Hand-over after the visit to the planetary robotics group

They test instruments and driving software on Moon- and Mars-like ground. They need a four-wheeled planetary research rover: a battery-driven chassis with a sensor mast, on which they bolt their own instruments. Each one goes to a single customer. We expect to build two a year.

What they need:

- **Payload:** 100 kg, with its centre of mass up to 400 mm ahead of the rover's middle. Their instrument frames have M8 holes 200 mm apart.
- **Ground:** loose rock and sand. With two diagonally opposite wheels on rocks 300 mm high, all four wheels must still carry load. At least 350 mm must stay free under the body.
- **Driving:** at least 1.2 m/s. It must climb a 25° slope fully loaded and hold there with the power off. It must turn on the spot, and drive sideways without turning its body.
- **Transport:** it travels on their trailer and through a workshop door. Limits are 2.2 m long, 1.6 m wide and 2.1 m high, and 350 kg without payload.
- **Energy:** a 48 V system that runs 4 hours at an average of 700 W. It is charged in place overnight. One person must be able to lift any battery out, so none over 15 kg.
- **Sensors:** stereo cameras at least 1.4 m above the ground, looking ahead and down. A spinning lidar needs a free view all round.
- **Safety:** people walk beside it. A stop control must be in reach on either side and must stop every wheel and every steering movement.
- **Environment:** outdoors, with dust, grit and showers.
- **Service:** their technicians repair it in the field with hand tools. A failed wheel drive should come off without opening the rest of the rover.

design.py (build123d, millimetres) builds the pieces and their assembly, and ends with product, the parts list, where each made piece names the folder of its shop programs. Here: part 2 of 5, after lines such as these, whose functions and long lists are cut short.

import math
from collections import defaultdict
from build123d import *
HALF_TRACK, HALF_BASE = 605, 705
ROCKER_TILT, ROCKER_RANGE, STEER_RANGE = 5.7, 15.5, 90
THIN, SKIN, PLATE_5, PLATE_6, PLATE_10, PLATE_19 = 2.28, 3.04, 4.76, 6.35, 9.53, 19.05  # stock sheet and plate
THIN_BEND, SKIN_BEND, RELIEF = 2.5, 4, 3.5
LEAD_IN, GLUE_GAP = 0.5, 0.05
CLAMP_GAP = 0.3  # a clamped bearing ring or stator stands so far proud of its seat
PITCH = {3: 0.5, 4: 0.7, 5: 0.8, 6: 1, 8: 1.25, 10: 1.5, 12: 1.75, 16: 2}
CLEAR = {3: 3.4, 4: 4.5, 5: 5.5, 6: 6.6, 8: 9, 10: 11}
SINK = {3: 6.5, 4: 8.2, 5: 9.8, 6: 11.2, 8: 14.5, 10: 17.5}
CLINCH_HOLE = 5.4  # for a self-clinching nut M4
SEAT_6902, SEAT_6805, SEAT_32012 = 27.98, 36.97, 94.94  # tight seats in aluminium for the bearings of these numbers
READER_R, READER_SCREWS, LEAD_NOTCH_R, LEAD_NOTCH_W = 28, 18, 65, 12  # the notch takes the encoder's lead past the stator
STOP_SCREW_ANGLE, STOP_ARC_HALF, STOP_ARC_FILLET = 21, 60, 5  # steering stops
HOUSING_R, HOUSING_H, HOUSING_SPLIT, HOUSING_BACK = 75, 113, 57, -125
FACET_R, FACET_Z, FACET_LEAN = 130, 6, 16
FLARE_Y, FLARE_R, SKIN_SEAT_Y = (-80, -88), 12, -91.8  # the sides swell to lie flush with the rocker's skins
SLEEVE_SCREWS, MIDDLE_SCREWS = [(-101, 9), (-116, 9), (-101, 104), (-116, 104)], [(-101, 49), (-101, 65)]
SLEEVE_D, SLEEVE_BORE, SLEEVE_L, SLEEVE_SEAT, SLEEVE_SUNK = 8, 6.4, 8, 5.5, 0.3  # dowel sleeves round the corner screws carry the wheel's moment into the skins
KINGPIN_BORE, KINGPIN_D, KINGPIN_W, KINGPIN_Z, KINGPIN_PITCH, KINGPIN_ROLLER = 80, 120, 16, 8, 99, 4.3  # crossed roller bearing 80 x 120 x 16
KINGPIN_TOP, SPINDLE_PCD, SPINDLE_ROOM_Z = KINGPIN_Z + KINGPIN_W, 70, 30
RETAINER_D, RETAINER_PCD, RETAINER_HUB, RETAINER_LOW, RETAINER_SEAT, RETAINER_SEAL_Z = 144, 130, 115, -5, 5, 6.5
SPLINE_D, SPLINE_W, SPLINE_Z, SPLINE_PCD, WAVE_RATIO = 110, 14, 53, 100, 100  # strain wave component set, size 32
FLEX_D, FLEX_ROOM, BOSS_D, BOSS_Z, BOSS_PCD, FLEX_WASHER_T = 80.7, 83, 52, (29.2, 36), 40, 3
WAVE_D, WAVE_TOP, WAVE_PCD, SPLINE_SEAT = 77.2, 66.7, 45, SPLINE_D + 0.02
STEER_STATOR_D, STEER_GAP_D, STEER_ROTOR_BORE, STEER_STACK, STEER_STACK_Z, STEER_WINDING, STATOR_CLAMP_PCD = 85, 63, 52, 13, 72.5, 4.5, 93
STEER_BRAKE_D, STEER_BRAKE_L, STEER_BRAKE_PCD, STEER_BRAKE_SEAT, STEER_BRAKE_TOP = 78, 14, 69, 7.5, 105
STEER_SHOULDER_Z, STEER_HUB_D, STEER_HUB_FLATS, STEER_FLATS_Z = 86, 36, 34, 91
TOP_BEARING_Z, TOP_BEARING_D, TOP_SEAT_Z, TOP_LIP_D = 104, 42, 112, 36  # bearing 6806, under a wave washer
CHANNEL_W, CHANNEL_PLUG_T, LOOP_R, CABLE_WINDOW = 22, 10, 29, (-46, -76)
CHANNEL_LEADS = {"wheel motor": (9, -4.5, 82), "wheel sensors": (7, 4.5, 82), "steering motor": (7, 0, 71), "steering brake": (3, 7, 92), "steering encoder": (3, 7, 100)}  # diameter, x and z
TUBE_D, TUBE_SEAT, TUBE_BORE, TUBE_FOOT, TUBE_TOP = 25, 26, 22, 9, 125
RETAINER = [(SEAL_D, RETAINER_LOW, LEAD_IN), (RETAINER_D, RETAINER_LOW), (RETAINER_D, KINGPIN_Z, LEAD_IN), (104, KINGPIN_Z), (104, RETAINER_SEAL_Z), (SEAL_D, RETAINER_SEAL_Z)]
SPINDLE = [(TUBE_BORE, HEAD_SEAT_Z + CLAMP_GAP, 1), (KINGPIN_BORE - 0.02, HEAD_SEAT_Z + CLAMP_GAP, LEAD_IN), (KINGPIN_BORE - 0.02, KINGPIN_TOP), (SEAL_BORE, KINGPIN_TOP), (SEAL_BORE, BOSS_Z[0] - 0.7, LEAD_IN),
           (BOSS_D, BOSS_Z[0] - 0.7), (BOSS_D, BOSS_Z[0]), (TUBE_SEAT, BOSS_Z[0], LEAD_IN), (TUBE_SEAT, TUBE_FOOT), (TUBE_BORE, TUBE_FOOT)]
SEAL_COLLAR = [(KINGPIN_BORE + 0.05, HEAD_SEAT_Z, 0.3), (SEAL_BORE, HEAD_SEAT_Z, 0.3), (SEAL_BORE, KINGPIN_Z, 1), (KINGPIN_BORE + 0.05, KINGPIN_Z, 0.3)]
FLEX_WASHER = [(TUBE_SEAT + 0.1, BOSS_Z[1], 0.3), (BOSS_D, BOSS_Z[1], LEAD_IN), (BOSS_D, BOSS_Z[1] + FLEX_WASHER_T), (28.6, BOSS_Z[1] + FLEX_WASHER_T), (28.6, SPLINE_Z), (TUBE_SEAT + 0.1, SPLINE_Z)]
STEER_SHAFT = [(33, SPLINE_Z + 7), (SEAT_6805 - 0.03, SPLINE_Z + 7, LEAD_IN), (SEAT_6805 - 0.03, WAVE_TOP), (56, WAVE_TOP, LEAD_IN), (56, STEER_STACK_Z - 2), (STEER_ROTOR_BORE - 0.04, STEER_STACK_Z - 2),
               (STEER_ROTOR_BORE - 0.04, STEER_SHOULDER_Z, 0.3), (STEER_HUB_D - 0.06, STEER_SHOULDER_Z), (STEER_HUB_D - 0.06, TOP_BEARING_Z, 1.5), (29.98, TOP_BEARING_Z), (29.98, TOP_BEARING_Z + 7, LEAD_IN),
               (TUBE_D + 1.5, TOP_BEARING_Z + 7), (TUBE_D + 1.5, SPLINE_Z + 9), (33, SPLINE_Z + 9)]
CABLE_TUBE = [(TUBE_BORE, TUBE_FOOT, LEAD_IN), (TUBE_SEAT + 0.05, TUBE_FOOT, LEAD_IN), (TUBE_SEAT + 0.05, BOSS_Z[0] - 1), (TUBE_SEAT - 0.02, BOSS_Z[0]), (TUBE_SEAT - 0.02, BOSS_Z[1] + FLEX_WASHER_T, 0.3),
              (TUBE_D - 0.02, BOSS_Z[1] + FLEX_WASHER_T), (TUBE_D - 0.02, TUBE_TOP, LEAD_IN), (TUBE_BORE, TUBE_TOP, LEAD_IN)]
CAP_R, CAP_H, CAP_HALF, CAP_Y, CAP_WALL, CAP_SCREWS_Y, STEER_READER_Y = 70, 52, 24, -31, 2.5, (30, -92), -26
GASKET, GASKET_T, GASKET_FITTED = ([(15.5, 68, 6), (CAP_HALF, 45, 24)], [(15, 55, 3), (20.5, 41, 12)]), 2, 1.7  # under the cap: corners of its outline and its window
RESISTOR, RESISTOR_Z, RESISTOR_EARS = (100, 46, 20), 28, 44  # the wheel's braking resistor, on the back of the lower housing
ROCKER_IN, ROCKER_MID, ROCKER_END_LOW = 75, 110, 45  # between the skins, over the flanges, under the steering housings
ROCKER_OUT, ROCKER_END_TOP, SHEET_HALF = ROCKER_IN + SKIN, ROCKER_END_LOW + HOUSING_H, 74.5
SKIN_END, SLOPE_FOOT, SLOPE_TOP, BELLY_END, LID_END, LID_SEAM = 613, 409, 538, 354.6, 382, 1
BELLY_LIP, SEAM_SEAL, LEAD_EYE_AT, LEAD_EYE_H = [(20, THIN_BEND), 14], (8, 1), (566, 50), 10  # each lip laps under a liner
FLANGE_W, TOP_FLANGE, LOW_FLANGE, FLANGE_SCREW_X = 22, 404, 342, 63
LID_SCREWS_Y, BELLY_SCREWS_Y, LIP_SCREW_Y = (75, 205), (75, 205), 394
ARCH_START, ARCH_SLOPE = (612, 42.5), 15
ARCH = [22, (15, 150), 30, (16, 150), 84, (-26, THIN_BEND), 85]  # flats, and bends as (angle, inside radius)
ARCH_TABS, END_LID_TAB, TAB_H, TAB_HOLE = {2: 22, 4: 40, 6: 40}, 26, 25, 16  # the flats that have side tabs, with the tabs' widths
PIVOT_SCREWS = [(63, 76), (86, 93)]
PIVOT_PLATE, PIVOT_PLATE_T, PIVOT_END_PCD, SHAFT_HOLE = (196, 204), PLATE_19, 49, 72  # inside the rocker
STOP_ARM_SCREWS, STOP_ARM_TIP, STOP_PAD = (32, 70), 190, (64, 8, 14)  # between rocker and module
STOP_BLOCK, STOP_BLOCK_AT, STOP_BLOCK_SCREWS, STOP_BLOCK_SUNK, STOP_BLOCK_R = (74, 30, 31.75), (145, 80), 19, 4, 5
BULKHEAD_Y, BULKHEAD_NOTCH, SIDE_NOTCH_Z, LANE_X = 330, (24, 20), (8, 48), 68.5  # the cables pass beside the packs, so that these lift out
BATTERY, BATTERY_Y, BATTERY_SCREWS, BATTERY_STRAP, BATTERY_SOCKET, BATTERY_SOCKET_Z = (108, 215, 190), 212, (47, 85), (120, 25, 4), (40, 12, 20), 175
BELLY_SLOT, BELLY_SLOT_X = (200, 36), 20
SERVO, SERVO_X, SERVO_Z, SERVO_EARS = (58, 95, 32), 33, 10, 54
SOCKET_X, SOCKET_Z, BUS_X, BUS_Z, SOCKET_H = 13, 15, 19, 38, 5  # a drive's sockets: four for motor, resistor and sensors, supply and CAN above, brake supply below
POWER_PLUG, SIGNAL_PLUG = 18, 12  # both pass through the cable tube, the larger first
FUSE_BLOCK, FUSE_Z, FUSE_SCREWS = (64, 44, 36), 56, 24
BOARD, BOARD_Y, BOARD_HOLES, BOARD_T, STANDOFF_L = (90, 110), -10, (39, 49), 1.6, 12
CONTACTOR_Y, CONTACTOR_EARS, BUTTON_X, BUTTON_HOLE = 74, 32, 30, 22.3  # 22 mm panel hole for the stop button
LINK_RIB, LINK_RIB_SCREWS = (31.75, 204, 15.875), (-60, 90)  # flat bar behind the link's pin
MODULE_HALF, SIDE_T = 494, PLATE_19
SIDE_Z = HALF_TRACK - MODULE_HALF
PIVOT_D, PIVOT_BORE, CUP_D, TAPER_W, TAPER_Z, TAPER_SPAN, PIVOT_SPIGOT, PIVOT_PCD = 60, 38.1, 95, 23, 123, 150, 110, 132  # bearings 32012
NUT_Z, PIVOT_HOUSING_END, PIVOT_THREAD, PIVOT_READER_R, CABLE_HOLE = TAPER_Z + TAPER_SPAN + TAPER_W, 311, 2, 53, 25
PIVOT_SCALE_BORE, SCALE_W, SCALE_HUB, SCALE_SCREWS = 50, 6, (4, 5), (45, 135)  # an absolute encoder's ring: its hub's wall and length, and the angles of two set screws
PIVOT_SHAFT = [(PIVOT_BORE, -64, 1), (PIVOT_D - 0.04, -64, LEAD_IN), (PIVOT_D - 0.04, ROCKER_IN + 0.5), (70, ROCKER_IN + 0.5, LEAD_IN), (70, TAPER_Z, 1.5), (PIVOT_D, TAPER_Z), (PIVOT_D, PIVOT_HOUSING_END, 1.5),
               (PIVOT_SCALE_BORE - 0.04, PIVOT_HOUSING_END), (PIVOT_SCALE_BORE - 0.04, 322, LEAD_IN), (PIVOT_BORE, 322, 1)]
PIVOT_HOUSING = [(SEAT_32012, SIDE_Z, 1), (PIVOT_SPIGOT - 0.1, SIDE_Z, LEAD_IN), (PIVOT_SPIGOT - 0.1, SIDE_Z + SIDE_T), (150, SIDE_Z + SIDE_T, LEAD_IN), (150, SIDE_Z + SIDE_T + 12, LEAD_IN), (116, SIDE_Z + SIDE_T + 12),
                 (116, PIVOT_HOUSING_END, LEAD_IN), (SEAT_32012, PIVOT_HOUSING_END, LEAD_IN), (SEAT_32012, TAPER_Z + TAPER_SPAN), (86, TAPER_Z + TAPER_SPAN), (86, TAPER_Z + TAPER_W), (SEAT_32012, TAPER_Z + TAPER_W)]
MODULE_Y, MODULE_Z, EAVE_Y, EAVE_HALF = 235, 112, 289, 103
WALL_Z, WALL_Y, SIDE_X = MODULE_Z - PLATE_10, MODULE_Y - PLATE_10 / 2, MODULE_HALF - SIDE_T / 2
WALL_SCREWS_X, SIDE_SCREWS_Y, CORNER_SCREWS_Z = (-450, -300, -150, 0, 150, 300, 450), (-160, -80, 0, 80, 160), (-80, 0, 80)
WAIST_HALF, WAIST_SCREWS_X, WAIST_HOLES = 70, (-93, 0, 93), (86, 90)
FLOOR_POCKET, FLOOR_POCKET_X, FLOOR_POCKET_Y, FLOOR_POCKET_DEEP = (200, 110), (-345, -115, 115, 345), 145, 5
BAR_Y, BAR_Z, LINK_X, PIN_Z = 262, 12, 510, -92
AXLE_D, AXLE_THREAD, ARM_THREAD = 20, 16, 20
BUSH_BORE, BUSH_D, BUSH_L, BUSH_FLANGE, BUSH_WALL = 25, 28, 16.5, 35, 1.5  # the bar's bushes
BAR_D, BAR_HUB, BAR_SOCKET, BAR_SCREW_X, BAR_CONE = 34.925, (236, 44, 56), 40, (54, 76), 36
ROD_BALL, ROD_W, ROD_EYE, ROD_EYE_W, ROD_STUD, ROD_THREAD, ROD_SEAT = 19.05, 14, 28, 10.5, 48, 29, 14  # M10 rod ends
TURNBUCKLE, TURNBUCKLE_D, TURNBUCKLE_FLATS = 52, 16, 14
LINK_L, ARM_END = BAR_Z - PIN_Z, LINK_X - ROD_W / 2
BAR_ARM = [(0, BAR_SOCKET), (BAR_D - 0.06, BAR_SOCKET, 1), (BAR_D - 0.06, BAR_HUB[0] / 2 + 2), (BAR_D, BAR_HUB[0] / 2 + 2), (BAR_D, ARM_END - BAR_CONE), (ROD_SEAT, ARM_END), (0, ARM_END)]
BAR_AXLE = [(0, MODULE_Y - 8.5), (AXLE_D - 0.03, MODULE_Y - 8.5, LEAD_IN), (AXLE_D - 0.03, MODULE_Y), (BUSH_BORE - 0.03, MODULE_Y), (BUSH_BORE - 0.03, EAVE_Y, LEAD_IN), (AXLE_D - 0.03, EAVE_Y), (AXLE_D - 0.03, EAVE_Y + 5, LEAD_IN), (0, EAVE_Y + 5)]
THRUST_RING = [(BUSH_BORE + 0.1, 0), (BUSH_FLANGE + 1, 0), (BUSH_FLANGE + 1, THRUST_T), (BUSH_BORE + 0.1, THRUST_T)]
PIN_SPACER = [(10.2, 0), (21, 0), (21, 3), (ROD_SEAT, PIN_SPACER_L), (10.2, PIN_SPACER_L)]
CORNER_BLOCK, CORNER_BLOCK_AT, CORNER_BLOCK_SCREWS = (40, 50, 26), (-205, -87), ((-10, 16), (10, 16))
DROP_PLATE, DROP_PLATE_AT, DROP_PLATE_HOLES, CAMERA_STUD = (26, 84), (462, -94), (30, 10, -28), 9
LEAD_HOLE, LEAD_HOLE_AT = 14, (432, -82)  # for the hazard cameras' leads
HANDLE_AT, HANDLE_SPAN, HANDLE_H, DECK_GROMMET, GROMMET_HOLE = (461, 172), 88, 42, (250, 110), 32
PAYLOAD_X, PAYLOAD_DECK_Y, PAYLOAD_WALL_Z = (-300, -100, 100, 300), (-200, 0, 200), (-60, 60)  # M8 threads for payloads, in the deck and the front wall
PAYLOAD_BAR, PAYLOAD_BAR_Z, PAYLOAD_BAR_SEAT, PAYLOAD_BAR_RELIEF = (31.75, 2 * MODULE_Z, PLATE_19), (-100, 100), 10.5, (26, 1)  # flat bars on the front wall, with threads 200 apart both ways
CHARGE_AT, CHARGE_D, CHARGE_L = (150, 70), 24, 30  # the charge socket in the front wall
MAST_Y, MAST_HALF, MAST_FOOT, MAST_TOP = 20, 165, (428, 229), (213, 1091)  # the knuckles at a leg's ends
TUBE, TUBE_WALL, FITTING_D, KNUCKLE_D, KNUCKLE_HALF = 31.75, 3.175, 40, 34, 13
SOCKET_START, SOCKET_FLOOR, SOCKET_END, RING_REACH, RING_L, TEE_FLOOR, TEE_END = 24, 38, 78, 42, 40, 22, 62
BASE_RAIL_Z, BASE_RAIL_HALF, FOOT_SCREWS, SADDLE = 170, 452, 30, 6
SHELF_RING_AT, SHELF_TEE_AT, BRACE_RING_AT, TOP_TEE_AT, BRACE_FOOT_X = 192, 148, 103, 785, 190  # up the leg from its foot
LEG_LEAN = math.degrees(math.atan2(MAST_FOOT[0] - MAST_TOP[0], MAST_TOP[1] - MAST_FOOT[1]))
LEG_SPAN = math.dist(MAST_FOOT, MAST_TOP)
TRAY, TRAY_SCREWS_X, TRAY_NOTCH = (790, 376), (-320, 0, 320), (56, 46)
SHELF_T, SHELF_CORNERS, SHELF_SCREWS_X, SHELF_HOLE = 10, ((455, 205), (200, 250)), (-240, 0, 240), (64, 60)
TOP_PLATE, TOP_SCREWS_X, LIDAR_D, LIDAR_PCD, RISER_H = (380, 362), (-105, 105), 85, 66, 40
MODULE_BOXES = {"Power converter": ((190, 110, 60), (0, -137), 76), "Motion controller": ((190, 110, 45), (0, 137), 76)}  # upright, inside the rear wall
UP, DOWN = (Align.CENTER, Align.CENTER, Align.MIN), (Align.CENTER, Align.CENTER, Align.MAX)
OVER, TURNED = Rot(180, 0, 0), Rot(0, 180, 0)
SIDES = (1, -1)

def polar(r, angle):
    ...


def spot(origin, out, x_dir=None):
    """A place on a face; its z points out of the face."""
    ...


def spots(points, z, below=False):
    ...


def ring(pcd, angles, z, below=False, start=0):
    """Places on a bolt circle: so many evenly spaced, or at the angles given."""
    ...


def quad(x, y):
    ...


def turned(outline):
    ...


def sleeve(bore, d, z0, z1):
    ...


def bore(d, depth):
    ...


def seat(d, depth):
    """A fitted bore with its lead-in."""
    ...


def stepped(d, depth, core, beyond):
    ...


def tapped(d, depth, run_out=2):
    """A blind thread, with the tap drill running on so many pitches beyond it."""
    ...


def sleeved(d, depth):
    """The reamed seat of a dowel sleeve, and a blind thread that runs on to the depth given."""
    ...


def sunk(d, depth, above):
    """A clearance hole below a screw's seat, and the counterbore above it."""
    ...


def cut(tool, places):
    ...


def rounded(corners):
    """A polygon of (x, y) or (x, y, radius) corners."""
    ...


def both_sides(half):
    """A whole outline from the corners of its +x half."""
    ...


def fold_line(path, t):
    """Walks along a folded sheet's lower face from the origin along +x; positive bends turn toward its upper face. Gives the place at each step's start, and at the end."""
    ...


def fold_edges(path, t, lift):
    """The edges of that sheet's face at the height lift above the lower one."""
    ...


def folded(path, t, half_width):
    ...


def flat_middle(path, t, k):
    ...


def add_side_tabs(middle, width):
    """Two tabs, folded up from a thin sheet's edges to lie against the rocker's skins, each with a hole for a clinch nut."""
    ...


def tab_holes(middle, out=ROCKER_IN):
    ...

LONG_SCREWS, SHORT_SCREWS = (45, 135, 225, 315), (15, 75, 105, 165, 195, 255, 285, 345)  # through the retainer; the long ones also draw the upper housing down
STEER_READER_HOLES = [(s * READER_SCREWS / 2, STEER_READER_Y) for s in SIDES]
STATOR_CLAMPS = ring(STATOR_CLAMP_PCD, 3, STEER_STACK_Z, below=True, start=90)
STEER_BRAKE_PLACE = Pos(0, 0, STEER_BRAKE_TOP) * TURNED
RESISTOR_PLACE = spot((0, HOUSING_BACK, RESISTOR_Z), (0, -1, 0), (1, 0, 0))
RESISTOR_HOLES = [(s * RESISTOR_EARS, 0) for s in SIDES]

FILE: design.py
def facet_radius(z):
    return FACET_R - FACET_LEAN * (z - FACET_Z) / (HOUSING_H - FACET_Z)


def housing_screws(points, z0, z1, out=HOUSING_R):
    return [spot((s * out, y, z), (s, 0, 0)) for s in SIDES for y, z in points if z0 < z < z1]


def housing_block(z0, z1):
    """A slice of the housing: round nose with a sloping facet, and the seats of the rocker's skins."""
    with BuildPart() as block:
        with BuildSketch(Plane.XY.offset(z0)):
            Circle(HOUSING_R)
            add(rounded(both_sides([(HOUSING_R, HOUSING_BACK), (HOUSING_R, SKIN_SEAT_Y), (ROCKER_OUT, SKIN_SEAT_Y), (ROCKER_OUT, FLARE_Y[1]), (HOUSING_R, FLARE_Y[0], FLARE_R), (HOUSING_R, 0)])))
        extrude(amount=z1 - z0)
        cone = turned([(0, -1), (2 * facet_radius(-1), -1), (2 * facet_radius(HOUSING_H + 1), HOUSING_H + 1), (0, HOUSING_H + 1)])
        add(Pos(0, HOUSING_R - FACET_R, 0) * Rot(0, 0, -90) * cone, mode=Mode.INTERSECT)
        cut(tapped(6, 10.5), housing_screws(MIDDLE_SCREWS, z0, z1))
        cut(sleeved(6, 18.5), housing_screws(SLEEVE_SCREWS, z0, z1))
    return block.part


def make_lower_housing():
    recess = KINGPIN_Z + CLAMP_GAP  # the bearing stands proud, so that the retainer presses its split ring shut
    with BuildPart() as housing:
        add(housing_block(0, HOUSING_SPLIT))
        cut(seat(RETAINER_D + 0.2, recess), [OVER])
        cut(seat(KINGPIN_D, KINGPIN_TOP - recess), [Pos(0, 0, recess) * OVER])
        cut(stepped(KINGPIN_D - 10, SPINDLE_ROOM_Z, FLEX_ROOM, HOUSING_SPLIT), [OVER])
        cut(seat(SPLINE_SEAT, HOUSING_SPLIT - SPLINE_Z), [Pos(0, 0, HOUSING_SPLIT)])
        cut(tapped(5, 14.5), ring(RETAINER_PCD, SHORT_SCREWS, recess, below=True))
        cut(bore(CLEAR[5], HOUSING_SPLIT), ring(RETAINER_PCD, LONG_SCREWS, HOUSING_SPLIT))
        cut(tapped(5, 12.5), ring(SPLINE_PCD, 12, SPLINE_Z, start=15))
        cut(tapped(4, 10.5), [RESISTOR_PLACE * at for at in spots(RESISTOR_HOLES, 0)])
    return housing.part


def make_upper_housing():
    """The circular spline centres it on the lower one. Three screws clamp the stator, so that the brake behind it can be changed."""
    below, step = Pos(0, 0, HOUSING_SPLIT) * OVER, STEER_STACK_Z + CLAMP_GAP
    with BuildPart() as housing:
        add(housing_block(HOUSING_SPLIT, HOUSING_H))
        cut(seat(SPLINE_SEAT, step - HOUSING_SPLIT), [below])
        cut(seat(STEER_STATOR_D, STEER_STACK_Z + STEER_STACK - step), [Pos(0, 0, step) * OVER])
        cut(stepped(STEER_STATOR_D - 3, STEER_BRAKE_TOP - HOUSING_SPLIT, TOP_LIP_D, HOUSING_H), [below])
        cut(seat(TOP_BEARING_D, TOP_SEAT_Z - STEER_BRAKE_TOP), [STEER_BRAKE_PLACE])
        with Locations((0, 0, STEER_BRAKE_TOP)):  # the cables' channel into the rocker
            Box(CHANNEL_W, -HOUSING_BACK, STEER_BRAKE_TOP - HOUSING_SPLIT, align=(Align.CENTER, Align.MAX, Align.MAX), mode=Mode.SUBTRACT)
        with BuildSketch(Plane.XY.offset(HOUSING_H)):
            with Locations((0, sum(CABLE_WINDOW) / 2)):
                RectangleRounded(CHANNEL_W, CABLE_WINDOW[0] - CABLE_WINDOW[1] - 6, 7)
        extrude(amount=-20, mode=Mode.SUBTRACT)
        cut(tapped(5, 15), ring(RETAINER_PCD, LONG_SCREWS, HOUSING_SPLIT, below=True))
        cut(tapped(4, 8.5), STATOR_CLAMPS)
        cut(tapped(3, 5.4), [STEER_BRAKE_PLACE * at for at in ring(STEER_BRAKE_PCD, 3, 0, start=30)])
        cut(bore(3, HOUSING_H - STEER_BRAKE_TOP), spots(STEER_READER_HOLES + [(0, y) for y in CAP_SCREWS_Y], HOUSING_H))
    return housing.part


def make_kingpin_bearing(outer):
    middle, track = KINGPIN_Z + KINGPIN_W / 2, KINGPIN_PITCH + 2 * KINGPIN_ROLLER
    low, high = middle - KINGPIN_ROLLER, middle + KINGPIN_ROLLER
    if outer:
        inside = KINGPIN_PITCH + 0.2
        return turned([(inside, KINGPIN_Z), (KINGPIN_D, KINGPIN_Z, 0.8), (KINGPIN_D, KINGPIN_TOP, 0.8), (inside, KINGPIN_TOP), (inside, high), (track + 0.2, middle), (inside, low)])
    outside = KINGPIN_PITCH - 0.5
    return turned([(KINGPIN_BORE, KINGPIN_Z, 0.8), (outside, KINGPIN_Z), (outside, low), (KINGPIN_PITCH, low), (track, middle), (KINGPIN_PITCH, high), (outside, high), (outside, KINGPIN_TOP), (KINGPIN_BORE, KINGPIN_TOP, 0.8)])


def make_retainer():
    """Clamps the kingpin bearing and holds the seal. The strut's stop screws meet the ends of its raised arc 3 degrees beyond the range."""
    with BuildSketch() as raised:
        Circle(RETAINER_HUB / 2)
        Polygon((0, 0), *(polar(RETAINER_D, k * STOP_ARC_HALF) for k in (-1, 0, 1)), align=None)
        fillet(raised.vertices().sort_by_distance((0, 0, 0))[:2], STOP_ARC_FILLET)
    with BuildPart() as retainer:
        add(turned(RETAINER))
        with BuildSketch():
            Circle(HOUSING_R)
            add(raised.sketch, mode=Mode.SUBTRACT)
        extrude(amount=RETAINER_LOW, mode=Mode.SUBTRACT)
        cut(sunk(5, KINGPIN_Z - RETAINER_SEAT, RETAINER_SEAT - RETAINER_LOW), ring(RETAINER_PCD, LONG_SCREWS + SHORT_SCREWS, RETAINER_SEAT, below=True))
    return retainer.part


def make_spindle():
    """The strut's screws draw its flange down on the kingpin bearing, against the seal's collar."""
    with BuildPart() as spindle:
        add(turned(SPINDLE))
        cut(tapped(5, 13.5), ring(SPINDLE_PCD, 12, SPINDLE[0][1], below=True, start=15))
        cut(tapped(6, 12), ring(BOSS_PCD, 8, BOSS_Z[0]))
    return spindle.part


def make_seal_collar():
    return turned(SEAL_COLLAR)


def make_flex_washer():
    """Clamps the flexspline's boss; the tube's bearing stands on its neck."""
    with BuildPart() as washer:
        add(turned(FLEX_WASHER))
        cut(bore(CLEAR[6], FLEX_WASHER_T), ring(BOSS_PCD, 8, BOSS_Z[1] + FLEX_WASHER_T))
    return washer.part


def make_circular_spline():
    top = SPLINE_Z + SPLINE_W
    with BuildPart() as spline:
        add(turned([(FLEX_D + 0.2, SPLINE_Z), (SPLINE_D - 0.02, SPLINE_Z, 1), (SPLINE_D - 0.02, top, 1), (FLEX_D + 0.2, top)]))
        cut(bore(CLEAR[5], SPLINE_W), ring(SPLINE_PCD, 12, top, start=15))
    return spline.part


def make_flexspline():
    (low, high), top, inside = BOSS_Z, SPLINE_Z + SPLINE_W, WAVE_D + 0.2
    with BuildPart() as cup:
        add(turned([(TUBE_SEAT, low), (BOSS_D, low), (BOSS_D, low + 0.5), (inside + 2, low + 0.5, 3.4), (inside + 2, SPLINE_Z - 1), (FLEX_D, SPLINE_Z), (FLEX_D, top), (inside, top),
                    (inside, low + 1.5, 3), (BOSS_D, low + 1.5), (BOSS_D, high), (TUBE_SEAT, high)]))
        cut(bore(CLEAR[6], high - low), ring(BOSS_PCD, 8, high))
    return cup.part


def make_wave_generator():
    with BuildPart() as plug:
        add(turned([(SEAT_6805, SPLINE_Z), (WAVE_D, SPLINE_Z, LEAD_IN), (WAVE_D, WAVE_TOP, LEAD_IN), (SEAT_6805, WAVE_TOP, LEAD_IN)]))
        add(sleeve(WAVE_D - 15, WAVE_D - 6, WAVE_TOP - 4, WAVE_TOP), mode=Mode.SUBTRACT)  # between the races of its thin bearing
        cut(bore(4, WAVE_TOP - SPLINE_Z), ring(WAVE_PCD, 6, WAVE_TOP))
    return plug.part


def make_steering_shaft():
    with BuildPart() as shaft:
        add(turned(STEER_SHAFT))
        cut(bore(CLEAR[4], STEER_SHOULDER_Z - WAVE_TOP), ring(WAVE_PCD, 6, STEER_SHOULDER_Z))
        with Locations(*[(0, s * (STEER_HUB_FLATS / 2 + 5), STEER_FLATS_Z) for s in SIDES]):  # two flats drive the brake's disc, and run out in the hub's lead-in
            Box(20, 10, TOP_BEARING_Z - STEER_FLATS_Z, align=UP, mode=Mode.SUBTRACT)
    return shaft.part


def make_steering_brake_disc():
    with BuildPart() as disc:
        add(turned([(0, 2.1), (STEER_BRAKE_PCD - 10, 2.1), (STEER_BRAKE_PCD - 10, 6.1), (41, 6.1), (41, 13), (0, 13)]))
        with BuildSketch():
            Circle(STEER_HUB_D / 2)
            Rectangle(STEER_HUB_FLATS + 0.06, STEER_HUB_D, mode=Mode.INTERSECT)
        extrude(amount=15, mode=Mode.SUBTRACT)
        chamfer(disc.faces().sort_by(Axis.Z)[-1].inner_wires()[0].edges(), 1)
    return disc.part


def scale_screws(bore_d):
    return [Rot(0, 0, a) * spot((bore_d / 2 + SCALE_HUB[0], 0, SCALE_W + SCALE_HUB[1] / 2), (1, 0, 0)) for a in SCALE_SCREWS]


def make_scale(bore_d, d):
    """The magnetic ring of an absolute encoder, on its hub."""
    with BuildPart() as scale:
        add([sleeve(bore_d, d, 0, SCALE_W), sleeve(bore_d, bore_d + 2 * SCALE_HUB[0], SCALE_W, SCALE_W + SCALE_HUB[1])])
        cut(bore(3, SCALE_HUB[0] + 1), scale_screws(bore_d))
    return scale.part


def make_channel_plug():
    """Slit, so that it closes round the five leads, and bedded in silicone; z = 0 lies in the housing's back."""
    with BuildPart() as plug:
        with BuildSketch():
            with Locations((0, (HOUSING_SPLIT + STEER_BRAKE_TOP) / 2)):
                Rectangle(CHANNEL_W + 0.4, STEER_BRAKE_TOP - HOUSING_SPLIT + 0.4)
            for d, x, z in CHANNEL_LEADS.values():
                with Locations((x, z)):
                    Circle(d / 2, mode=Mode.SUBTRACT)
        extrude(amount=-CHANNEL_PLUG_T)
    return plug.part


def make_resistor():
    with BuildPart() as resistor:
        Box(*RESISTOR[:2], 3, align=UP)
        Box(2 * RESISTOR_EARS - 12, *RESISTOR[1:], align=UP)
        cut(bore(CLEAR[4], 3), spots(RESISTOR_HOLES, 3))
    return resistor.part


def make_cable_tube():
    return turned(CABLE_TUBE)


def make_cable_cap():
    def hood(wall):
        r, half = CAP_R - wall, CAP_HALF - wall
        with BuildPart() as body:
            with BuildSketch(Plane.XZ.offset(-CAP_Y)):
                with Locations((0, CAP_H - CAP_R)):
                    add(rounded(both_sides([(half, 0), (half, r - 22 + wall, 24), (half - 9, r, 6 - wall)])))
            revolve(axis=Axis((0, CAP_Y, CAP_H - CAP_R), (1, 0, 0)))
            split(bisect_by=Plane.XY)
        return body.part

    outside = hood(0)
    with BuildPart() as cap:
        add(outside)
        add(hood(CAP_WALL), mode=Mode.SUBTRACT)
        ears = [Pos(0, y, 0) * Rot(0, 0, math.copysign(90, y)) for y in CAP_SCREWS_Y]
        with BuildPart(mode=Mode.PRIVATE) as columns:
            with BuildSketch():
                with Locations(*ears), Locations((5, 0)):
                    SlotCenterToCenter(10, SINK[3] + 2 * CAP_WALL)
            extrude(amount=CAP_H)
            add(outside, mode=Mode.INTERSECT)
        add(columns.part)
        with BuildSketch(Plane.XY.offset(4)):  # a flute for each screw's head
            with Locations(*ears), Locations((5, 0)):
                SlotCenterToCenter(10, SINK[3])
        extrude(amount=CAP_H, mode=Mode.SUBTRACT)
        cut(bore(CLEAR[3], 4), spots([(0, y) for y in CAP_SCREWS_Y], 4))
    return cap.part


def make_cap_gasket():
    with BuildPart() as gasket:
        with BuildSketch():
            for corners, mode in zip(GASKET, (Mode.ADD, Mode.SUBTRACT)):
                add(rounded(both_sides([(x, CAP_Y - y, r) for x, y, r in corners] + [(x, CAP_Y + y, r) for x, y, r in reversed(corners)])), mode=mode)
        extrude(amount=GASKET_T)
        cut(bore(CLEAR[3], GASKET_T), spots([(0, y) for y in CAP_SCREWS_Y], GASKET_T))
    return gasket.part


# ======================================================================== Rocker
ARCH_PLACE = Pos(0, *ARCH_START) * Rot(ARCH_SLOPE, 0, 0) * Rot(0, 0, -90)  # where the liner lies in the rocker
LINER = [(-step[0], step[1]) if isinstance(step, tuple) else step for step in ARCH]
LID_SLOPE = math.degrees(math.atan2(ROCKER_END_TOP - ROCKER_MID - THIN, SLOPE_TOP - SLOPE_FOOT))
LID_CORNER = (THIN_BEND + THIN) * math.tan(math.radians(LID_SLOPE / 2)), THIN_BEND * math.tan(math.radians(LID_SLOPE / 2))
END_LID = [HALF_BASE + HOUSING_BACK - 0.5 - SLOPE_TOP - LID_CORNER[0], (LID_SLOPE, THIN_BEND), (SLOPE_TOP - SLOPE_FOOT) / math.cos(math.radians(LID_SLOPE)) - sum(LID_CORNER), (-LID_SLOPE, THIN_BEND), SLOPE_FOOT - LID_END - LID_SEAM - LID_CORNER[1]]
END_LID_PLACE = Pos(0, HALF_BASE + HOUSING_BACK - 0.5, ROCKER_END_TOP) * Rot(0, 0, -90) * OVER
LIP_HOLES = [fold_line(END_LID, THIN)[-1] * Pos(LID_END + LID_SEAM - LIP_SCREW_Y, s * FLANGE_SCREW_X, 0) * OVER for s in SIDES]
ENDS = (Rot(0, 0, 180), Rot())  # the -y end, and the +y end
PIVOT_HOLES = [p for corner in PIVOT_SCREWS for p in quad(*corner)]
LEAD_EYES = [(s * LEAD_EYE_AT[0], LEAD_EYE_AT[1]) for s in SIDES]
FUSE_HOLES = [(s * FUSE_SCREWS, FUSE_Z) for s in SIDES]
BATTERY_HOLES = quad(*BATTERY_SCREWS)
BOARD_POSTS = [(x, BOARD_Y + y) for x, y in quad(*BOARD_HOLES)]
CONTACTOR_HOLES = [(s * CONTACTOR_EARS, CONTACTOR_Y) for s in SIDES]
SERVO_HOLES = [(a * SERVO_X, SERVO_Z + b * SERVO_EARS) for a in SIDES for b in SIDES]


def flange_holes(along):
    return [p for y in along for p in quad(FLANGE_SCREW_X, y)]


def liner_tabs():
    return [flat_middle(LINER, THIN, k) for k in ARCH_TABS]


def tab_screws():
    """Where the liner's and the end lid's tabs are screwed to the skins, at the rocker's +y end."""
    middles = [ARCH_PLACE * m for m in liner_tabs()] + [END_LID_PLACE * flat_middle(END_LID, THIN, 0)]
    return [p for m in middles for p in tab_holes(m, ROCKER_OUT)]


def skin_outline():
    """The flat between a skin's two bends, with x along the rocker and y up."""
    edge = ROCKER_MID - SKIN_BEND - SKIN
    flat = Plane((0, 0, 0), x_dir=(0, 1, 0), z_dir=(1, 0, 0)).location.inverse() * ARCH_PLACE
    arch = [flat * e for e in fold_edges(LINER, THIN, 0)]
    with BuildSketch() as outline:
        with BuildLine():
            add(arch)
            foot = arch[-1] @ 1
            Polyline(foot, (LOW_FLANGE + RELIEF, foot.Y), (LOW_FLANGE + RELIEF, 2 - edge), (LOW_FLANGE, 2 - edge), (LOW_FLANGE, -edge), (0, -edge), (0, edge), (TOP_FLANGE, edge), (TOP_FLANGE, edge - 2),
                     (TOP_FLANGE + RELIEF, edge - 2), (TOP_FLANGE + RELIEF, ROCKER_MID + THIN), (SLOPE_FOOT, ROCKER_MID + THIN), (SLOPE_TOP, ROCKER_END_TOP), (SKIN_END, ROCKER_END_TOP), (SKIN_END, ARCH_START[1]), ARCH_START)
        make_face()
        mirror(about=Plane.YZ)
    return outline.sketch

def skin_holes(link_end):
    """(diameter, points) of the holes in a skin's side. link_end: 0 for an outer skin, else the end at which an inner one carries the link's pin."""
    holes = [(CLEAR[5], PIVOT_HOLES), (CLEAR[4] + 0.5, [(s * p.position.Y, p.position.Z) for s in SIDES for p in tab_screws()[::2]])]
    holes += [(d, [(s * (HALF_BASE + y), ROCKER_END_LOW + z) for s in SIDES for y, z in points]) for d, points in ((SLEEVE_D, SLEEVE_SCREWS), (CLEAR[6], MIDDLE_SCREWS))]
    if link_end:
        holes += [(SHAFT_HOLE, [(0, 0)]), (CLEAR[10], quad(*STOP_ARM_SCREWS) + [(link_end * BAR_Y, PIN_Z)]), (CLEAR[6], [(link_end * BAR_Y, z) for z in LINK_RIB_SCREWS]), (CLEAR[4] + 0.5, LEAD_EYES)]
    return holes


def on_flange(side, along):
    """Places on the inside of a skin's upper (+1) or lower (-1) flange."""
    return [spot((e * x, side * (ROCKER_MID - SKIN), ROCKER_OUT - FLANGE_SCREW_X), (0, -side, 0)) for e in SIDES for x in along]


FLANGE_NUTS = on_flange(1, LID_SCREWS_Y + (LIP_SCREW_Y,)) + on_flange(-1, BELLY_SCREWS_Y)


def make_skin(link_end=0):
    """z = 0 is the outside; the flanges point inward."""
    with BuildPart() as skin:
        extrude(skin_outline(), amount=SKIN, dir=(0, 0, 1))
        for s, half in ((1, TOP_FLANGE), (-1, LOW_FLANGE)):
            add(Rot(0, 0, 90 * s) * Pos(ROCKER_MID - SKIN_BEND - SKIN, 0, 0) * folded([(90, SKIN_BEND), FLANGE_W - SKIN_BEND - SKIN], SKIN, half))
            cut(bore(CLEAR[4], SKIN), on_flange(s, [BULKHEAD_Y]))
        cut(bore(CLINCH_HOLE, SKIN), FLANGE_NUTS)
        for d, points in skin_holes(link_end):
            cut(bore(d, SKIN), spots(points, SKIN))
    return skin.part


def make_arch_liner():
    with BuildPart() as liner:
        add(folded(LINER, THIN, SHEET_HALF))
        for middle, width in zip(liner_tabs(), ARCH_TABS.values()):
            add_side_tabs(middle, width)
    return liner.part


def make_end_lid():
    """It lies on its back: z = 0 is the top of the rocker's end."""
    with BuildPart() as lid:
        add(folded(END_LID, THIN, SHEET_HALF))
        add_side_tabs(flat_middle(END_LID, THIN, 0), END_LID_TAB)
        cut(bore(CLEAR[4] + 0.5, THIN), LIP_HOLES)
    return lid.part


def make_lid():
    with BuildPart() as lid:
        with BuildSketch():
            RectangleRounded(2 * SHEET_HALF, 2 * LID_END, 2)
        extrude(amount=THIN)
        cut(bore(CLEAR[4] + 0.5, THIN), spots(flange_holes(LID_SCREWS_Y + (BULKHEAD_Y,)), THIN))
        cut(bore(BUTTON_HOLE, THIN), [Pos(BUTTON_X, 0, THIN)])
    return lid.part


def make_seam_seal():
    """A T of rubber: its stem is squeezed between the lids, and its head laps over both."""
    with BuildPart() as seal:
        Box(2 * SHEET_HALF, *SEAM_SEAL, align=UP)
        Box(2 * SHEET_HALF, LID_SEAM + 0.3, THIN - 0.2, align=DOWN)
    return seal.part


def make_lead_eye():
    """It stands on z = 0; the lead runs through it along y."""
    with BuildPart() as eye:
        Box(12, 10, LEAD_EYE_H + 5, align=UP)
        cut(bore(5.5, 10), [spot((0, 5, LEAD_EYE_H), (0, 1, 0))])
        cut(bore(4, 6.5), [OVER])
    return eye.part


def make_belly():
    with BuildPart() as belly:
        with BuildSketch():
            Rectangle(2 * SHEET_HALF, 2 * BELLY_END)
            with Locations(*[(s * BELLY_SLOT_X, s * BATTERY_Y) for s in SIDES]):
                SlotOverall(*BELLY_SLOT, rotation=90, mode=Mode.SUBTRACT)
        extrude(amount=THIN)
        add([Rot(0, 0, 90 * s) * Pos(BELLY_END, 0, 0) * folded(BELLY_LIP, THIN, SHEET_HALF) for s in SIDES])
        cut(bore(CLEAR[4] + 0.5, THIN), spots(flange_holes(BELLY_SCREWS_Y + (BULKHEAD_Y,)) + CONTACTOR_HOLES, THIN))
        cut(bore(CLEAR[5], THIN), spots([(x, s * BATTERY_Y + y) for s in SIDES for x, y in BATTERY_HOLES], THIN))
        cut(bore(STANDOFF_HOLE, THIN), spots(BOARD_POSTS, THIN))
    return belly.part


def make_battery_tray():
    with BuildPart() as tray:
        with BuildSketch():
            RectangleRounded(*BATTERY[:2], 5)
        extrude(amount=SKIN)
        cut(bore(CLEAR[5], SKIN), spots(BATTERY_HOLES, SKIN))
    return tray.part


def make_bulkhead():
    """Stiffens the rocker and spreads the heat of two servo drives."""
    x, y, inner, (low, high) = SHEET_HALF, ROCKER_MID - SKIN, 2 * LANE_X - ROCKER_IN, SIDE_NOTCH_Z
    with BuildPart() as bulkhead:
        with BuildSketch():
            add(rounded(both_sides([(x, -y, 4.5), (x, low, 2), (inner, low, 4), (inner, high, 4), (x, high, 2), (x, y, 4.5), (BULKHEAD_NOTCH[0] / 2, y, 2), (BULKHEAD_NOTCH[0] / 2, y - BULKHEAD_NOTCH[1], 8)])))
        extrude(amount=PLATE_10 / 2, both=True)
        cut(tapped(4, 12), [spot((a * FLANGE_SCREW_X, b * y, 0), (0, b, 0)) for a in SIDES for b in SIDES])
        cut(bore(4, PLATE_10), spots(SERVO_HOLES, PLATE_10 / 2))
    return bulkhead.part


def make_pivot_plate(inner):
    """z = 0 lies on the skin."""
    with BuildPart() as plate:
        with BuildSketch() as outline:
            RectangleRounded(*PIVOT_PLATE, 6)
            with Locations(*[(s * (PIVOT_PLATE[0] / 2 + 25), 0) for s in SIDES]):
                Circle(70, mode=Mode.SUBTRACT)
        extrude(amount=PIVOT_PLATE_T)
        cut(tapped(5, 10.5), spots(PIVOT_HOLES, 0, below=True))
        if inner:
            cut(seat(PIVOT_D, PIVOT_PLATE_T), [OVER])
            cut(bore(10, PIVOT_PLATE_T), spots(quad(*STOP_ARM_SCREWS), PIVOT_PLATE_T))
            cut(tapped(4, 8), spots(FUSE_HOLES, PIVOT_PLATE_T))
        else:
            cut(seat(PIVOT_D, PIVOT_PLATE_T - ROCKER_IN - PIVOT_SHAFT[0][1]), [Pos(0, 0, PIVOT_PLATE_T)])
            cut(sunk(5, 10, 6), ring(PIVOT_END_PCD, 8, 6, below=True, start=22.5))
    return plate.part


def make_pivot_shaft():
    with BuildPart() as shaft:
        add(turned(PIVOT_SHAFT))
        cut(tapped(5, 12.5), ring(PIVOT_END_PCD, 8, PIVOT_SHAFT[0][1], below=True, start=22.5))
        cut(bore(CABLE_HOLE, PIVOT_D), [spot((PIVOT_D / 2, 0, 0), (1, 0, 0))])
    return shaft.part


def make_link_rib():
    """Carries the moment of the link's pin to both flanges of the skin."""
    with BuildPart() as rib:
        Box(*LINK_RIB, align=UP)
        cut(bore(10, LINK_RIB[2]), [Pos(0, PIN_Z, LINK_RIB[2])])
        cut(bore(6, LINK_RIB[2]), spots([(0, z) for z in LINK_RIB_SCREWS], LINK_RIB[2]))
    return rib.part


def make_stop_arm():
    """Screwed through the inner skin to the pivot plate. It tapers by the rocker's range, so that its edges land flat on the pads."""
    (x, y), tip, lean = (v + 14 for v in STOP_ARM_SCREWS), STOP_ARM_TIP, math.radians(ROCKER_RANGE)
    gap = STOP_BLOCK_AT[1] - STOP_BLOCK[1] / 2 - STOP_PAD[1]
    root, end = ((gap - along * math.sin(lean)) / math.cos(lean) for along in (x, tip))
    with BuildPart() as arm:
        with BuildSketch():
            add(rounded(both_sides([(x, -y, 14), (x, -root, 16), (tip, -end, 5), (tip, end, 5), (x, root, 16), (x, y, 14)])))
            Circle(SHAFT_HOLE / 2, mode=Mode.SUBTRACT)
        extrude(amount=PLATE_19)
        cut(bore(CLEAR[10], PLATE_19), spots(quad(*STOP_ARM_SCREWS), PLATE_19))
    return arm.part


def stop_block_screws(z):
    return spots([(s * STOP_BLOCK_SCREWS, 0) for s in SIDES], z)


def make_stop_block():
    """It stands in a pocket of the side plate; its pad is bonded to the -y face."""
    with BuildPart() as block:
        with BuildSketch():
            RectangleRounded(*STOP_BLOCK[:2], STOP_BLOCK_R)
        extrude(amount=STOP_BLOCK[2])
        cut(sunk(10, STOP_BLOCK[2], 11), stop_block_screws(STOP_BLOCK[2] - 11))
    return block.part


def make_stop_pad():
    with BuildPart() as pad:
        with Locations((0, -STOP_BLOCK[1] / 2, STOP_BLOCK[2])):
            Box(*STOP_PAD, align=(Align.CENTER, Align.MAX, Align.MAX))
    return pad.part


def make_battery():
    """Its keyed socket is in the -y end."""
    long, high, thick = BATTERY_STRAP
    with BuildPart() as pack:
        Box(*BATTERY, align=UP)
        chamfer(pack.edges().filter_by(Axis.Z), 4)
        with BuildSketch(Plane.YZ):  # carrying strap
            with Locations((0, BATTERY[2])):
                RectangleRounded(long, 2 * high, 14)
                RectangleRounded(long - 2 * thick, 2 * (high - thick), 14 - thick, mode=Mode.SUBTRACT)
        extrude(amount=12, both=True)
        with Locations((0, -BATTERY[1] / 2, BATTERY_SOCKET_Z)):
            Box(*BATTERY_SOCKET, align=(Align.CENTER, Align.MAX, Align.CENTER))
        cut(bore(5, 12), spots(BATTERY_HOLES, 0, below=True))
    return pack.part


def make_servo_drive():
    with BuildPart() as servo:
        Box(SERVO[0], 2 * SERVO_EARS + 12, 3, align=UP)
        Box(*SERVO, align=UP)
        power = [(SOCKET_X, s * SOCKET_Z) for s in SIDES] + [(0, BUS_Z)]
        signal = [at for s in SIDES for at in ((-SOCKET_X, s * SOCKET_Z), (s * BUS_X, BUS_Z), (s * SOCKET_X, -BUS_Z))]
        for d, points in ((POWER_PLUG, power), (SIGNAL_PLUG, signal)):  # sealed, keyed sockets
            with Locations(*spots(points, SERVO[2])):
                Cylinder(d / 2, SOCKET_H, align=UP)
        cut(bore(CLEAR[4], 3), spots([(0, s * SERVO_EARS) for s in SIDES], 3))
    return servo.part


def make_fuse_block():
    with BuildPart() as block:
        Box(*FUSE_BLOCK, align=UP)
        chamfer(block.edges().filter_by(Axis.Z), 2)
        cut(sunk(4, 6, FUSE_BLOCK[2]), spots([(s * FUSE_SCREWS, 0) for s in SIDES], 6))
    return block.part


def make_contactor():
    with BuildPart() as contactor:
        with BuildSketch():
            SlotCenterToCenter(2 * CONTACTOR_EARS, 16)
        extrude(amount=8)
        Cylinder(24, 50, align=UP)
        with Locations(*[(s * 12, 0, 50) for s in SIDES]):  # the studs' boots
            Cylinder(8, 10, align=UP)
        cut(bore(4, 8), spots([(s * CONTACTOR_EARS, 0) for s in SIDES], 8))
    return contactor.part


def make_stop_board():
    with BuildPart() as board:
        Box(*BOARD, BOARD_T, align=UP)
        cut(bore(3.2, BOARD_T), spots(quad(*BOARD_HOLES), BOARD_T))
    return board.part


def make_button_body():
    return turned([(0, -48), (21, -48), (21, -14), (22, -14), (22, 0), (30, 0), (30, 12, 1.5), (0, 12)])


def make_button_head():
    return turned([(0, 12), (22, 12), (22, 17), (40, 18), (40, 23, 2), (20, 26), (0, 26)])


# ======================================================================== Central module and differential
PLATE_SCREWS = [(x, s * WALL_Y) for s in SIDES for x in WALL_SCREWS_X] + [(s * SIDE_X, y) for s in SIDES for y in SIDE_SCREWS_Y]
CORNER_SCREWS = [(s * SIDE_X, z) for s in SIDES for z in CORNER_SCREWS_Z]
FEET = [(x, MAST_Y + y) for x, y in quad(MAST_FOOT[0], MAST_HALF)]
FOOT_HOLES = [(x, y + s * FOOT_SCREWS) for x, y in FEET for s in SIDES]
HANDLE_HOLES = [(x, y + s * HANDLE_SPAN / 2) for x, y in quad(*HANDLE_AT) for s in SIDES]
GROMMETS = [(s * DECK_GROMMET[0], DECK_GROMMET[1]) for s in SIDES]
DROP_HOLES = [(s * DROP_PLATE_AT[0], DROP_PLATE_AT[1] + z) for s in SIDES for z in DROP_PLATE_HOLES[:2]]
LEAD_HOLES = [(s * LEAD_HOLE_AT[0], LEAD_HOLE_AT[1]) for s in SIDES]
WALL_INSIDE = Pos(0, 0, PLATE_10 / 2) * Rot(0, 180, 0) * Rot(0, 0, 90)  # on the rear wall, with z into the module and x up
PIVOT_READER_HOLES = [(s * READER_SCREWS / 2, PIVOT_READER_R - 0.5) for s in SIDES]
DECK_THREADS, WALL_THREADS = ([(x, y) for x in PAYLOAD_X for y in rows] for rows in (PAYLOAD_DECK_Y, PAYLOAD_WALL_Z))  # a set screw closes each that isn't used
STOP_BLOCKS = [Pos(x, y, STOP_BLOCK_SUNK) * (TURNED if y > 0 else OVER) for x, y in quad(*STOP_BLOCK_AT)]  # on the side plate


def box_holes(boxes):
    return [(x + s * half, y) for _, (x, y), half in boxes.values() for s in SIDES]


def module_plate():
    """Deck and floor reach out over the differential to hold the waisted plate."""
    with BuildPart() as plate:
        with BuildSketch():
            add(rounded(both_sides([(MODULE_HALF, -MODULE_Y, 3), (MODULE_HALF, MODULE_Y + 3, 3), (EAVE_HALF + 40, EAVE_Y, 400)])))
        extrude(amount=PLATE_10)
        cut(bore(CLEAR[5], PLATE_10), spots(PLATE_SCREWS, PLATE_10))
        cut(tapped(4, 11), [spot((x, EAVE_Y, PLATE_10 / 2), (0, 1, 0)) for x in WAIST_SCREWS_X])
    return plate.part


def make_deck():
    with BuildPart() as deck:
        add(module_plate())
        cut(bore(6, PLATE_10), spots(FOOT_HOLES, PLATE_10))
        cut(bore(CLEAR[5], PLATE_10), spots(HANDLE_HOLES, PLATE_10))
        cut(bore(GROMMET_HOLE, PLATE_10), spots(GROMMETS, PLATE_10))
        cut(bore(8, PLATE_10), spots(DECK_THREADS, PLATE_10))
    return deck.part


def make_floor():
    with BuildPart() as floor:
        add(module_plate())
        with BuildSketch():
            with Locations(*[(x, s * FLOOR_POCKET_Y) for x in FLOOR_POCKET_X for s in SIDES]):
                RectangleRounded(*FLOOR_POCKET, 20)
        extrude(amount=FLOOR_POCKET_DEEP, mode=Mode.SUBTRACT)
    return floor.part


def make_wall(rear):
    with BuildPart() as wall:
        Box(2 * MODULE_HALF, 2 * WALL_Z, PLATE_10)
        cut(tapped(5, 12), [spot((x, s * WALL_Z, 0), (0, s, 0)) for s in SIDES for x in WALL_SCREWS_X])
        cut(bore(CLEAR[6], PLATE_10), spots(CORNER_SCREWS, PLATE_10 / 2))
        if rear:
            cut(bore(AXLE_D, PLATE_10), [Pos(0, BAR_Z, PLATE_10 / 2)])
            cut(bore(CLEAR[5], PLATE_10), [WALL_INSIDE * at for at in spots(box_holes(MODULE_BOXES), PLATE_10)])
        else:
            cut(bore(5, PLATE_10), spots(DROP_HOLES, PLATE_10 / 2))
            cut(bore(LEAD_HOLE, PLATE_10), spots(LEAD_HOLES, PLATE_10 / 2))
            cut(bore(8, PLATE_10), spots(WALL_THREADS, PLATE_10 / 2))
            cut(bore(CHARGE_D + 0.5, PLATE_10), [Pos(*CHARGE_AT, PLATE_10 / 2)])
    return wall.part


def make_payload_bar():
    """z = 0 lies on the front wall; the ends are relieved, to stand clear of the deck's and the floor's edges."""
    long, deep = PAYLOAD_BAR_RELIEF
    with BuildPart() as bar:
        Box(*PAYLOAD_BAR, align=UP)
        with Locations(*[(0, s * PAYLOAD_BAR[1] / 2, 0) for s in SIDES]):
            Box(PAYLOAD_BAR[0], 2 * long, 2 * deep, mode=Mode.SUBTRACT)
        cut(bore(8, PAYLOAD_BAR[2]), spots([(0, z) for z in PAYLOAD_BAR_Z], PAYLOAD_BAR[2]))
        cut(sunk(8, PAYLOAD_BAR_SEAT, PAYLOAD_BAR[2] - PAYLOAD_BAR_SEAT), spots([(0, z) for z in PAYLOAD_WALL_Z], PAYLOAD_BAR_SEAT))
    return bar.part


def make_charge_socket():
    """With its dust cap on."""
    return turned([(0, -CHARGE_L), (CHARGE_D - 4, -CHARGE_L), (CHARGE_D - 4, -20), (CHARGE_D, -20, LEAD_IN), (CHARGE_D, 0), (34, 0), (34, 3), (30, 3), (30, 16, 1.5), (0, 16)])


def corner_block_holes():
    """Both ends are tapped, so that one plate serves either side."""
    return [(s * CORNER_BLOCK_AT[0] + x, CORNER_BLOCK_AT[1] + y) for s in SIDES for x, y in CORNER_BLOCK_SCREWS]


def make_side_plate():
    """z = 0 faces the rocker; the pockets in it take the shear of the stop blocks."""
    half = MODULE_Y - PLATE_10
    with BuildPart() as plate:
        Box(2 * half, 2 * WALL_Z, SIDE_T, align=UP)
        cut(seat(PIVOT_SPIGOT, SIDE_T), [Pos(0, 0, SIDE_T)])
        with BuildSketch():
            with Locations(*quad(*STOP_BLOCK_AT)):
                RectangleRounded(STOP_BLOCK[0] + 0.4, STOP_BLOCK[1] + 0.2, STOP_BLOCK_R)
        extrude(amount=STOP_BLOCK_SUNK, mode=Mode.SUBTRACT)
        cut(bore(10, SIDE_T), [block * at for block in STOP_BLOCKS for at in stop_block_screws(0)])
        cut(bore(8, SIDE_T), ring(PIVOT_PCD, 6, SIDE_T))
        cut(tapped(5, 10.5), spots(corner_block_holes(), 0, below=True))
        cut(tapped(5, 12), [spot((x, s * WALL_Z, SIDE_T / 2), (0, s, 0)) for s in SIDES for x in SIDE_SCREWS_Y])
        cut(tapped(6, 12.5), [spot((s * half, z, SIDE_T / 2), (s, 0, 0)) for s in SIDES for z in CORNER_SCREWS_Z])
    return plate.part


def make_pivot_housing():
    with BuildPart() as housing:
        add(turned(PIVOT_HOUSING))
        cut(bore(CLEAR[8], 12), ring(PIVOT_PCD, 6, SIDE_Z + SIDE_T + 12))
        cut(tapped(3, 7), spots(PIVOT_READER_HOLES, PIVOT_HOUSING_END))
    return housing.part


def make_waisted_plate():
    with BuildPart() as plate:
        with BuildSketch():
            with BuildLine():
                for s in SIDES:
                    ThreePointArc((s * EAVE_HALF, WALL_Z), (s * WAIST_HALF, 0), (s * EAVE_HALF, -WALL_Z))
                    Polyline((EAVE_HALF, s * WALL_Z), (EAVE_HALF, s * MODULE_Z), (-EAVE_HALF, s * MODULE_Z), (-EAVE_HALF, s * WALL_Z))
            make_face()
        extrude(amount=PLATE_6)
        cut(bore(CLEAR[4], PLATE_6), spots([(x, s * (MODULE_Z - PLATE_10 / 2)) for x in WAIST_SCREWS_X for s in SIDES], PLATE_6))
        cut(bore(CLEAR[6], PLATE_6), spots(quad(*WAIST_HOLES), PLATE_6))
        cut(bore(AXLE_D, PLATE_6), [Pos(0, BAR_Z, PLATE_6)])
    return plate.part


def make_bar_hub():
    """x along the bar, z along its axle."""
    length, thick, high = BAR_HUB
    with BuildPart() as hub:
        with BuildSketch():
            RectangleRounded(length, high, 3)  # square ends for the round collars of the sockets
            Circle(BUSH_D / 2, mode=Mode.SUBTRACT)
        extrude(amount=thick / 2, both=True)
        chamfer([e for e in hub.edges().filter_by(GeomType.CIRCLE) if e.radius > BUSH_BORE / 2], BUSH_WALL)
        cut(seat(BAR_D, length / 2 - BAR_SOCKET), [spot((s * length / 2, 0, 0), (s, 0, 0)) for s in SIDES])
        cross = [(s * x, 0, 0) for s in SIDES for x in BAR_SCREW_X]
        cut(bore(CLEAR[6], high / 2), [Pos(*p) * spot((0, high / 2, 0), (0, 1, 0)) for p in cross])
        cut(bore(6, high / 2), [Pos(*p) * spot((0, -high / 2, 0), (0, -1, 0)) for p in cross])
    return hub.part


def make_bar_arm():
    with BuildPart() as arm:
        add(turned(BAR_ARM))
        cut(tapped(10, ARM_THREAD), [Pos(0, 0, ARM_END)])
        cut(bore(CLEAR[6], BAR_D), [spot((BAR_D / 2, 0, z), (1, 0, 0)) for z in BAR_SCREW_X])
    return arm.part


def make_bar_axle():
    with BuildPart() as axle:
        add(turned(BAR_AXLE))
        cut(tapped(8, AXLE_THREAD), [Pos(0, 0, BAR_AXLE[-1][1]), Pos(0, 0, BAR_AXLE[0][1]) * OVER])
    return axle.part


def make_thrust_ring():
    return turned(THRUST_RING)


def make_bar_bush():
    """Its flange lies on z = 0."""
    return turned([(BUSH_BORE, BUSH_WALL - BUSH_L), (BUSH_D, BUSH_WALL - BUSH_L, 0.3), (BUSH_D, 0), (BUSH_FLANGE, 0), (BUSH_FLANGE, BUSH_WALL), (BUSH_BORE, BUSH_WALL, 0.8)])


def make_pin_spacer():
    return turned(PIN_SPACER)


def make_rod_end():
    """The eye's axis is y; the stud points to -z."""
    neck = -ROD_BALL / 4 - ROD_EYE / 4
    with BuildPart() as eye:
        Cylinder(ROD_EYE / 2, ROD_EYE_W, rotation=(90, 0, 0))
        fillet(eye.edges().filter_by(GeomType.CIRCLE), 0.15 * ROD_EYE_W)
        add(turned([(0, neck), (11.6, neck), (11.2, -ROD_EYE / 2 - PITCH[10]), (10, ROD_THREAD - ROD_STUD), (10, PITCH[10] - ROD_STUD), (10 - 1.4 * PITCH[10], -ROD_STUD), (0, -ROD_STUD)]))
        with Locations(*[(0, s * ROD_EYE_W / 2, 0) for s in SIDES]):  # the race lies a little below the eye's faces
            Cylinder(0.35 * ROD_BALL + 0.15 * ROD_EYE, 0.1 * ROD_EYE_W, rotation=(90, 0, 0), mode=Mode.SUBTRACT)
        Sphere(ROD_BALL / 2 + 0.03, mode=Mode.SUBTRACT)
    return eye.part


def make_rod_ball():
    with BuildPart() as ball:
        Sphere(ROD_BALL / 2)
        Box(ROD_BALL, ROD_W, ROD_BALL, mode=Mode.INTERSECT)
        Cylinder(5, ROD_W, rotation=(90, 0, 0), mode=Mode.SUBTRACT)
    return ball.part


def make_turnbuckle():
    with BuildPart() as buckle:
        add(sleeve(10, TURNBUCKLE_D, -TURNBUCKLE / 2, TURNBUCKLE / 2))
        with Locations(*[(s * (TURNBUCKLE_FLATS / 2 + 2), 0, 0) for s in SIDES]):  # spanner flats
            Box(4, TURNBUCKLE_D, 14, mode=Mode.SUBTRACT)
    return buckle.part


def make_corner_block():
    with BuildPart() as block:
        Box(*CORNER_BLOCK, align=UP)
        cut(sunk(5, CORNER_BLOCK[2], 10), spots(CORNER_BLOCK_SCREWS, CORNER_BLOCK[2] - 10))
        cut(tapped(8, 12), [spot((0, -CORNER_BLOCK[1] / 2, CORNER_BLOCK[2] / 2), (0, -1, 0))])
    return block.part


def make_drop_plate():
    with BuildPart() as plate:
        with BuildSketch():
            SlotOverall(DROP_PLATE[1], DROP_PLATE[0], rotation=90)
        extrude(amount=PLATE_10)
        cut(bore(CLEAR[5], PLATE_10), spots([(0, y) for y in DROP_PLATE_HOLES[:2]], PLATE_10))
        cut(bore(8, PLATE_10), [Pos(0, DROP_PLATE_HOLES[2], PLATE_10)])
    return plate.part


def make_hazard_camera():
    return turned([(0, -CAMERA_STUD), (8, -CAMERA_STUD), (8, 0), (21, 0), (21, 20), (31, 24), (31, 36, 1.5), (22, 36), (18, 32), (0, 33)])


def make_handle():
    with BuildPart() as handle:
        with BuildLine(Plane.YZ) as bow:
            FilletPolyline((-HANDLE_SPAN / 2, 0), (-HANDLE_SPAN / 2, HANDLE_H - 5), (HANDLE_SPAN / 2, HANDLE_H - 5), (HANDLE_SPAN / 2, 0), radius=10)
        with BuildSketch():
            with Locations((0, -HANDLE_SPAN / 2)):
                Circle(5.5)
        sweep(path=bow.line)
        cut(bore(5, 12), spots([(0, s * HANDLE_SPAN / 2) for s in SIDES], 0, below=True))
    return handle.part


def make_taper_bearing(cup):
    """The cone's large end is at z = 0."""
    if cup:
        return turned([(90.2, 5.5), (CUP_D, 5.5), (CUP_D, TAPER_W, 1), (81.2, TAPER_W)])
    return turned([(PIVOT_D, 0, 1), (80, 0), (90, 5.5), (81, TAPER_W), (PIVOT_D, TAPER_W)])


def make_lock_nut():
    """The axial socket of this size, 88.5 across, reaches its slots inside the housing's bore."""
    with BuildPart() as nut:
        add(turned([(PIVOT_D, 0), (73, 0), (80, 2), (80, 11), (PIVOT_D, 11)]))
        with PolarLocations(40, 4):
            Box(6, 7, 30, mode=Mode.SUBTRACT)
    return nut.part


# ======================================================================== Mast
def on_leg(along, inward=0):
    """(x, z) of a point beside the leg on the +x side."""
    up, across = polar(along, 90 + LEG_LEAN), polar(inward, 180 + LEG_LEAN)
    return MAST_FOOT[0] + up[0] + across[0], MAST_FOOT[1] + up[1] + across[1]


SHELF_KNUCKLE, BRACE_TOP, BRACE_FOOT = on_leg(SHELF_RING_AT, RING_REACH), on_leg(BRACE_RING_AT, RING_REACH), (BRACE_FOOT_X, BASE_RAIL_Z + RING_REACH)
TRAY_Z, SHELF_Z, TOP_PLATE_Z = (z + TUBE / 2 + SADDLE for z in (BASE_RAIL_Z, SHELF_KNUCKLE[1], MAST_TOP[1]))
TUBES = {"Mast leg": (LEG_SPAN - 2 * SOCKET_FLOOR, ()), "Top rail": (2 * (MAST_TOP[0] - SOCKET_FLOOR), TOP_SCREWS_X), "Shelf rail": (2 * (SHELF_KNUCKLE[0] - SOCKET_FLOOR), SHELF_SCREWS_X),
         "Base rail": (2 * BASE_RAIL_HALF, TRAY_SCREWS_X), "Side rail": (2 * (MAST_HALF - TEE_FLOOR), ()), "Mast brace": (math.dist(BRACE_TOP, BRACE_FOOT) - 2 * SOCKET_FLOOR, ())}  # length, and the holes for a plate's screws
FITTING_BORE, BOSS_R = TUBE + 0.15, 24
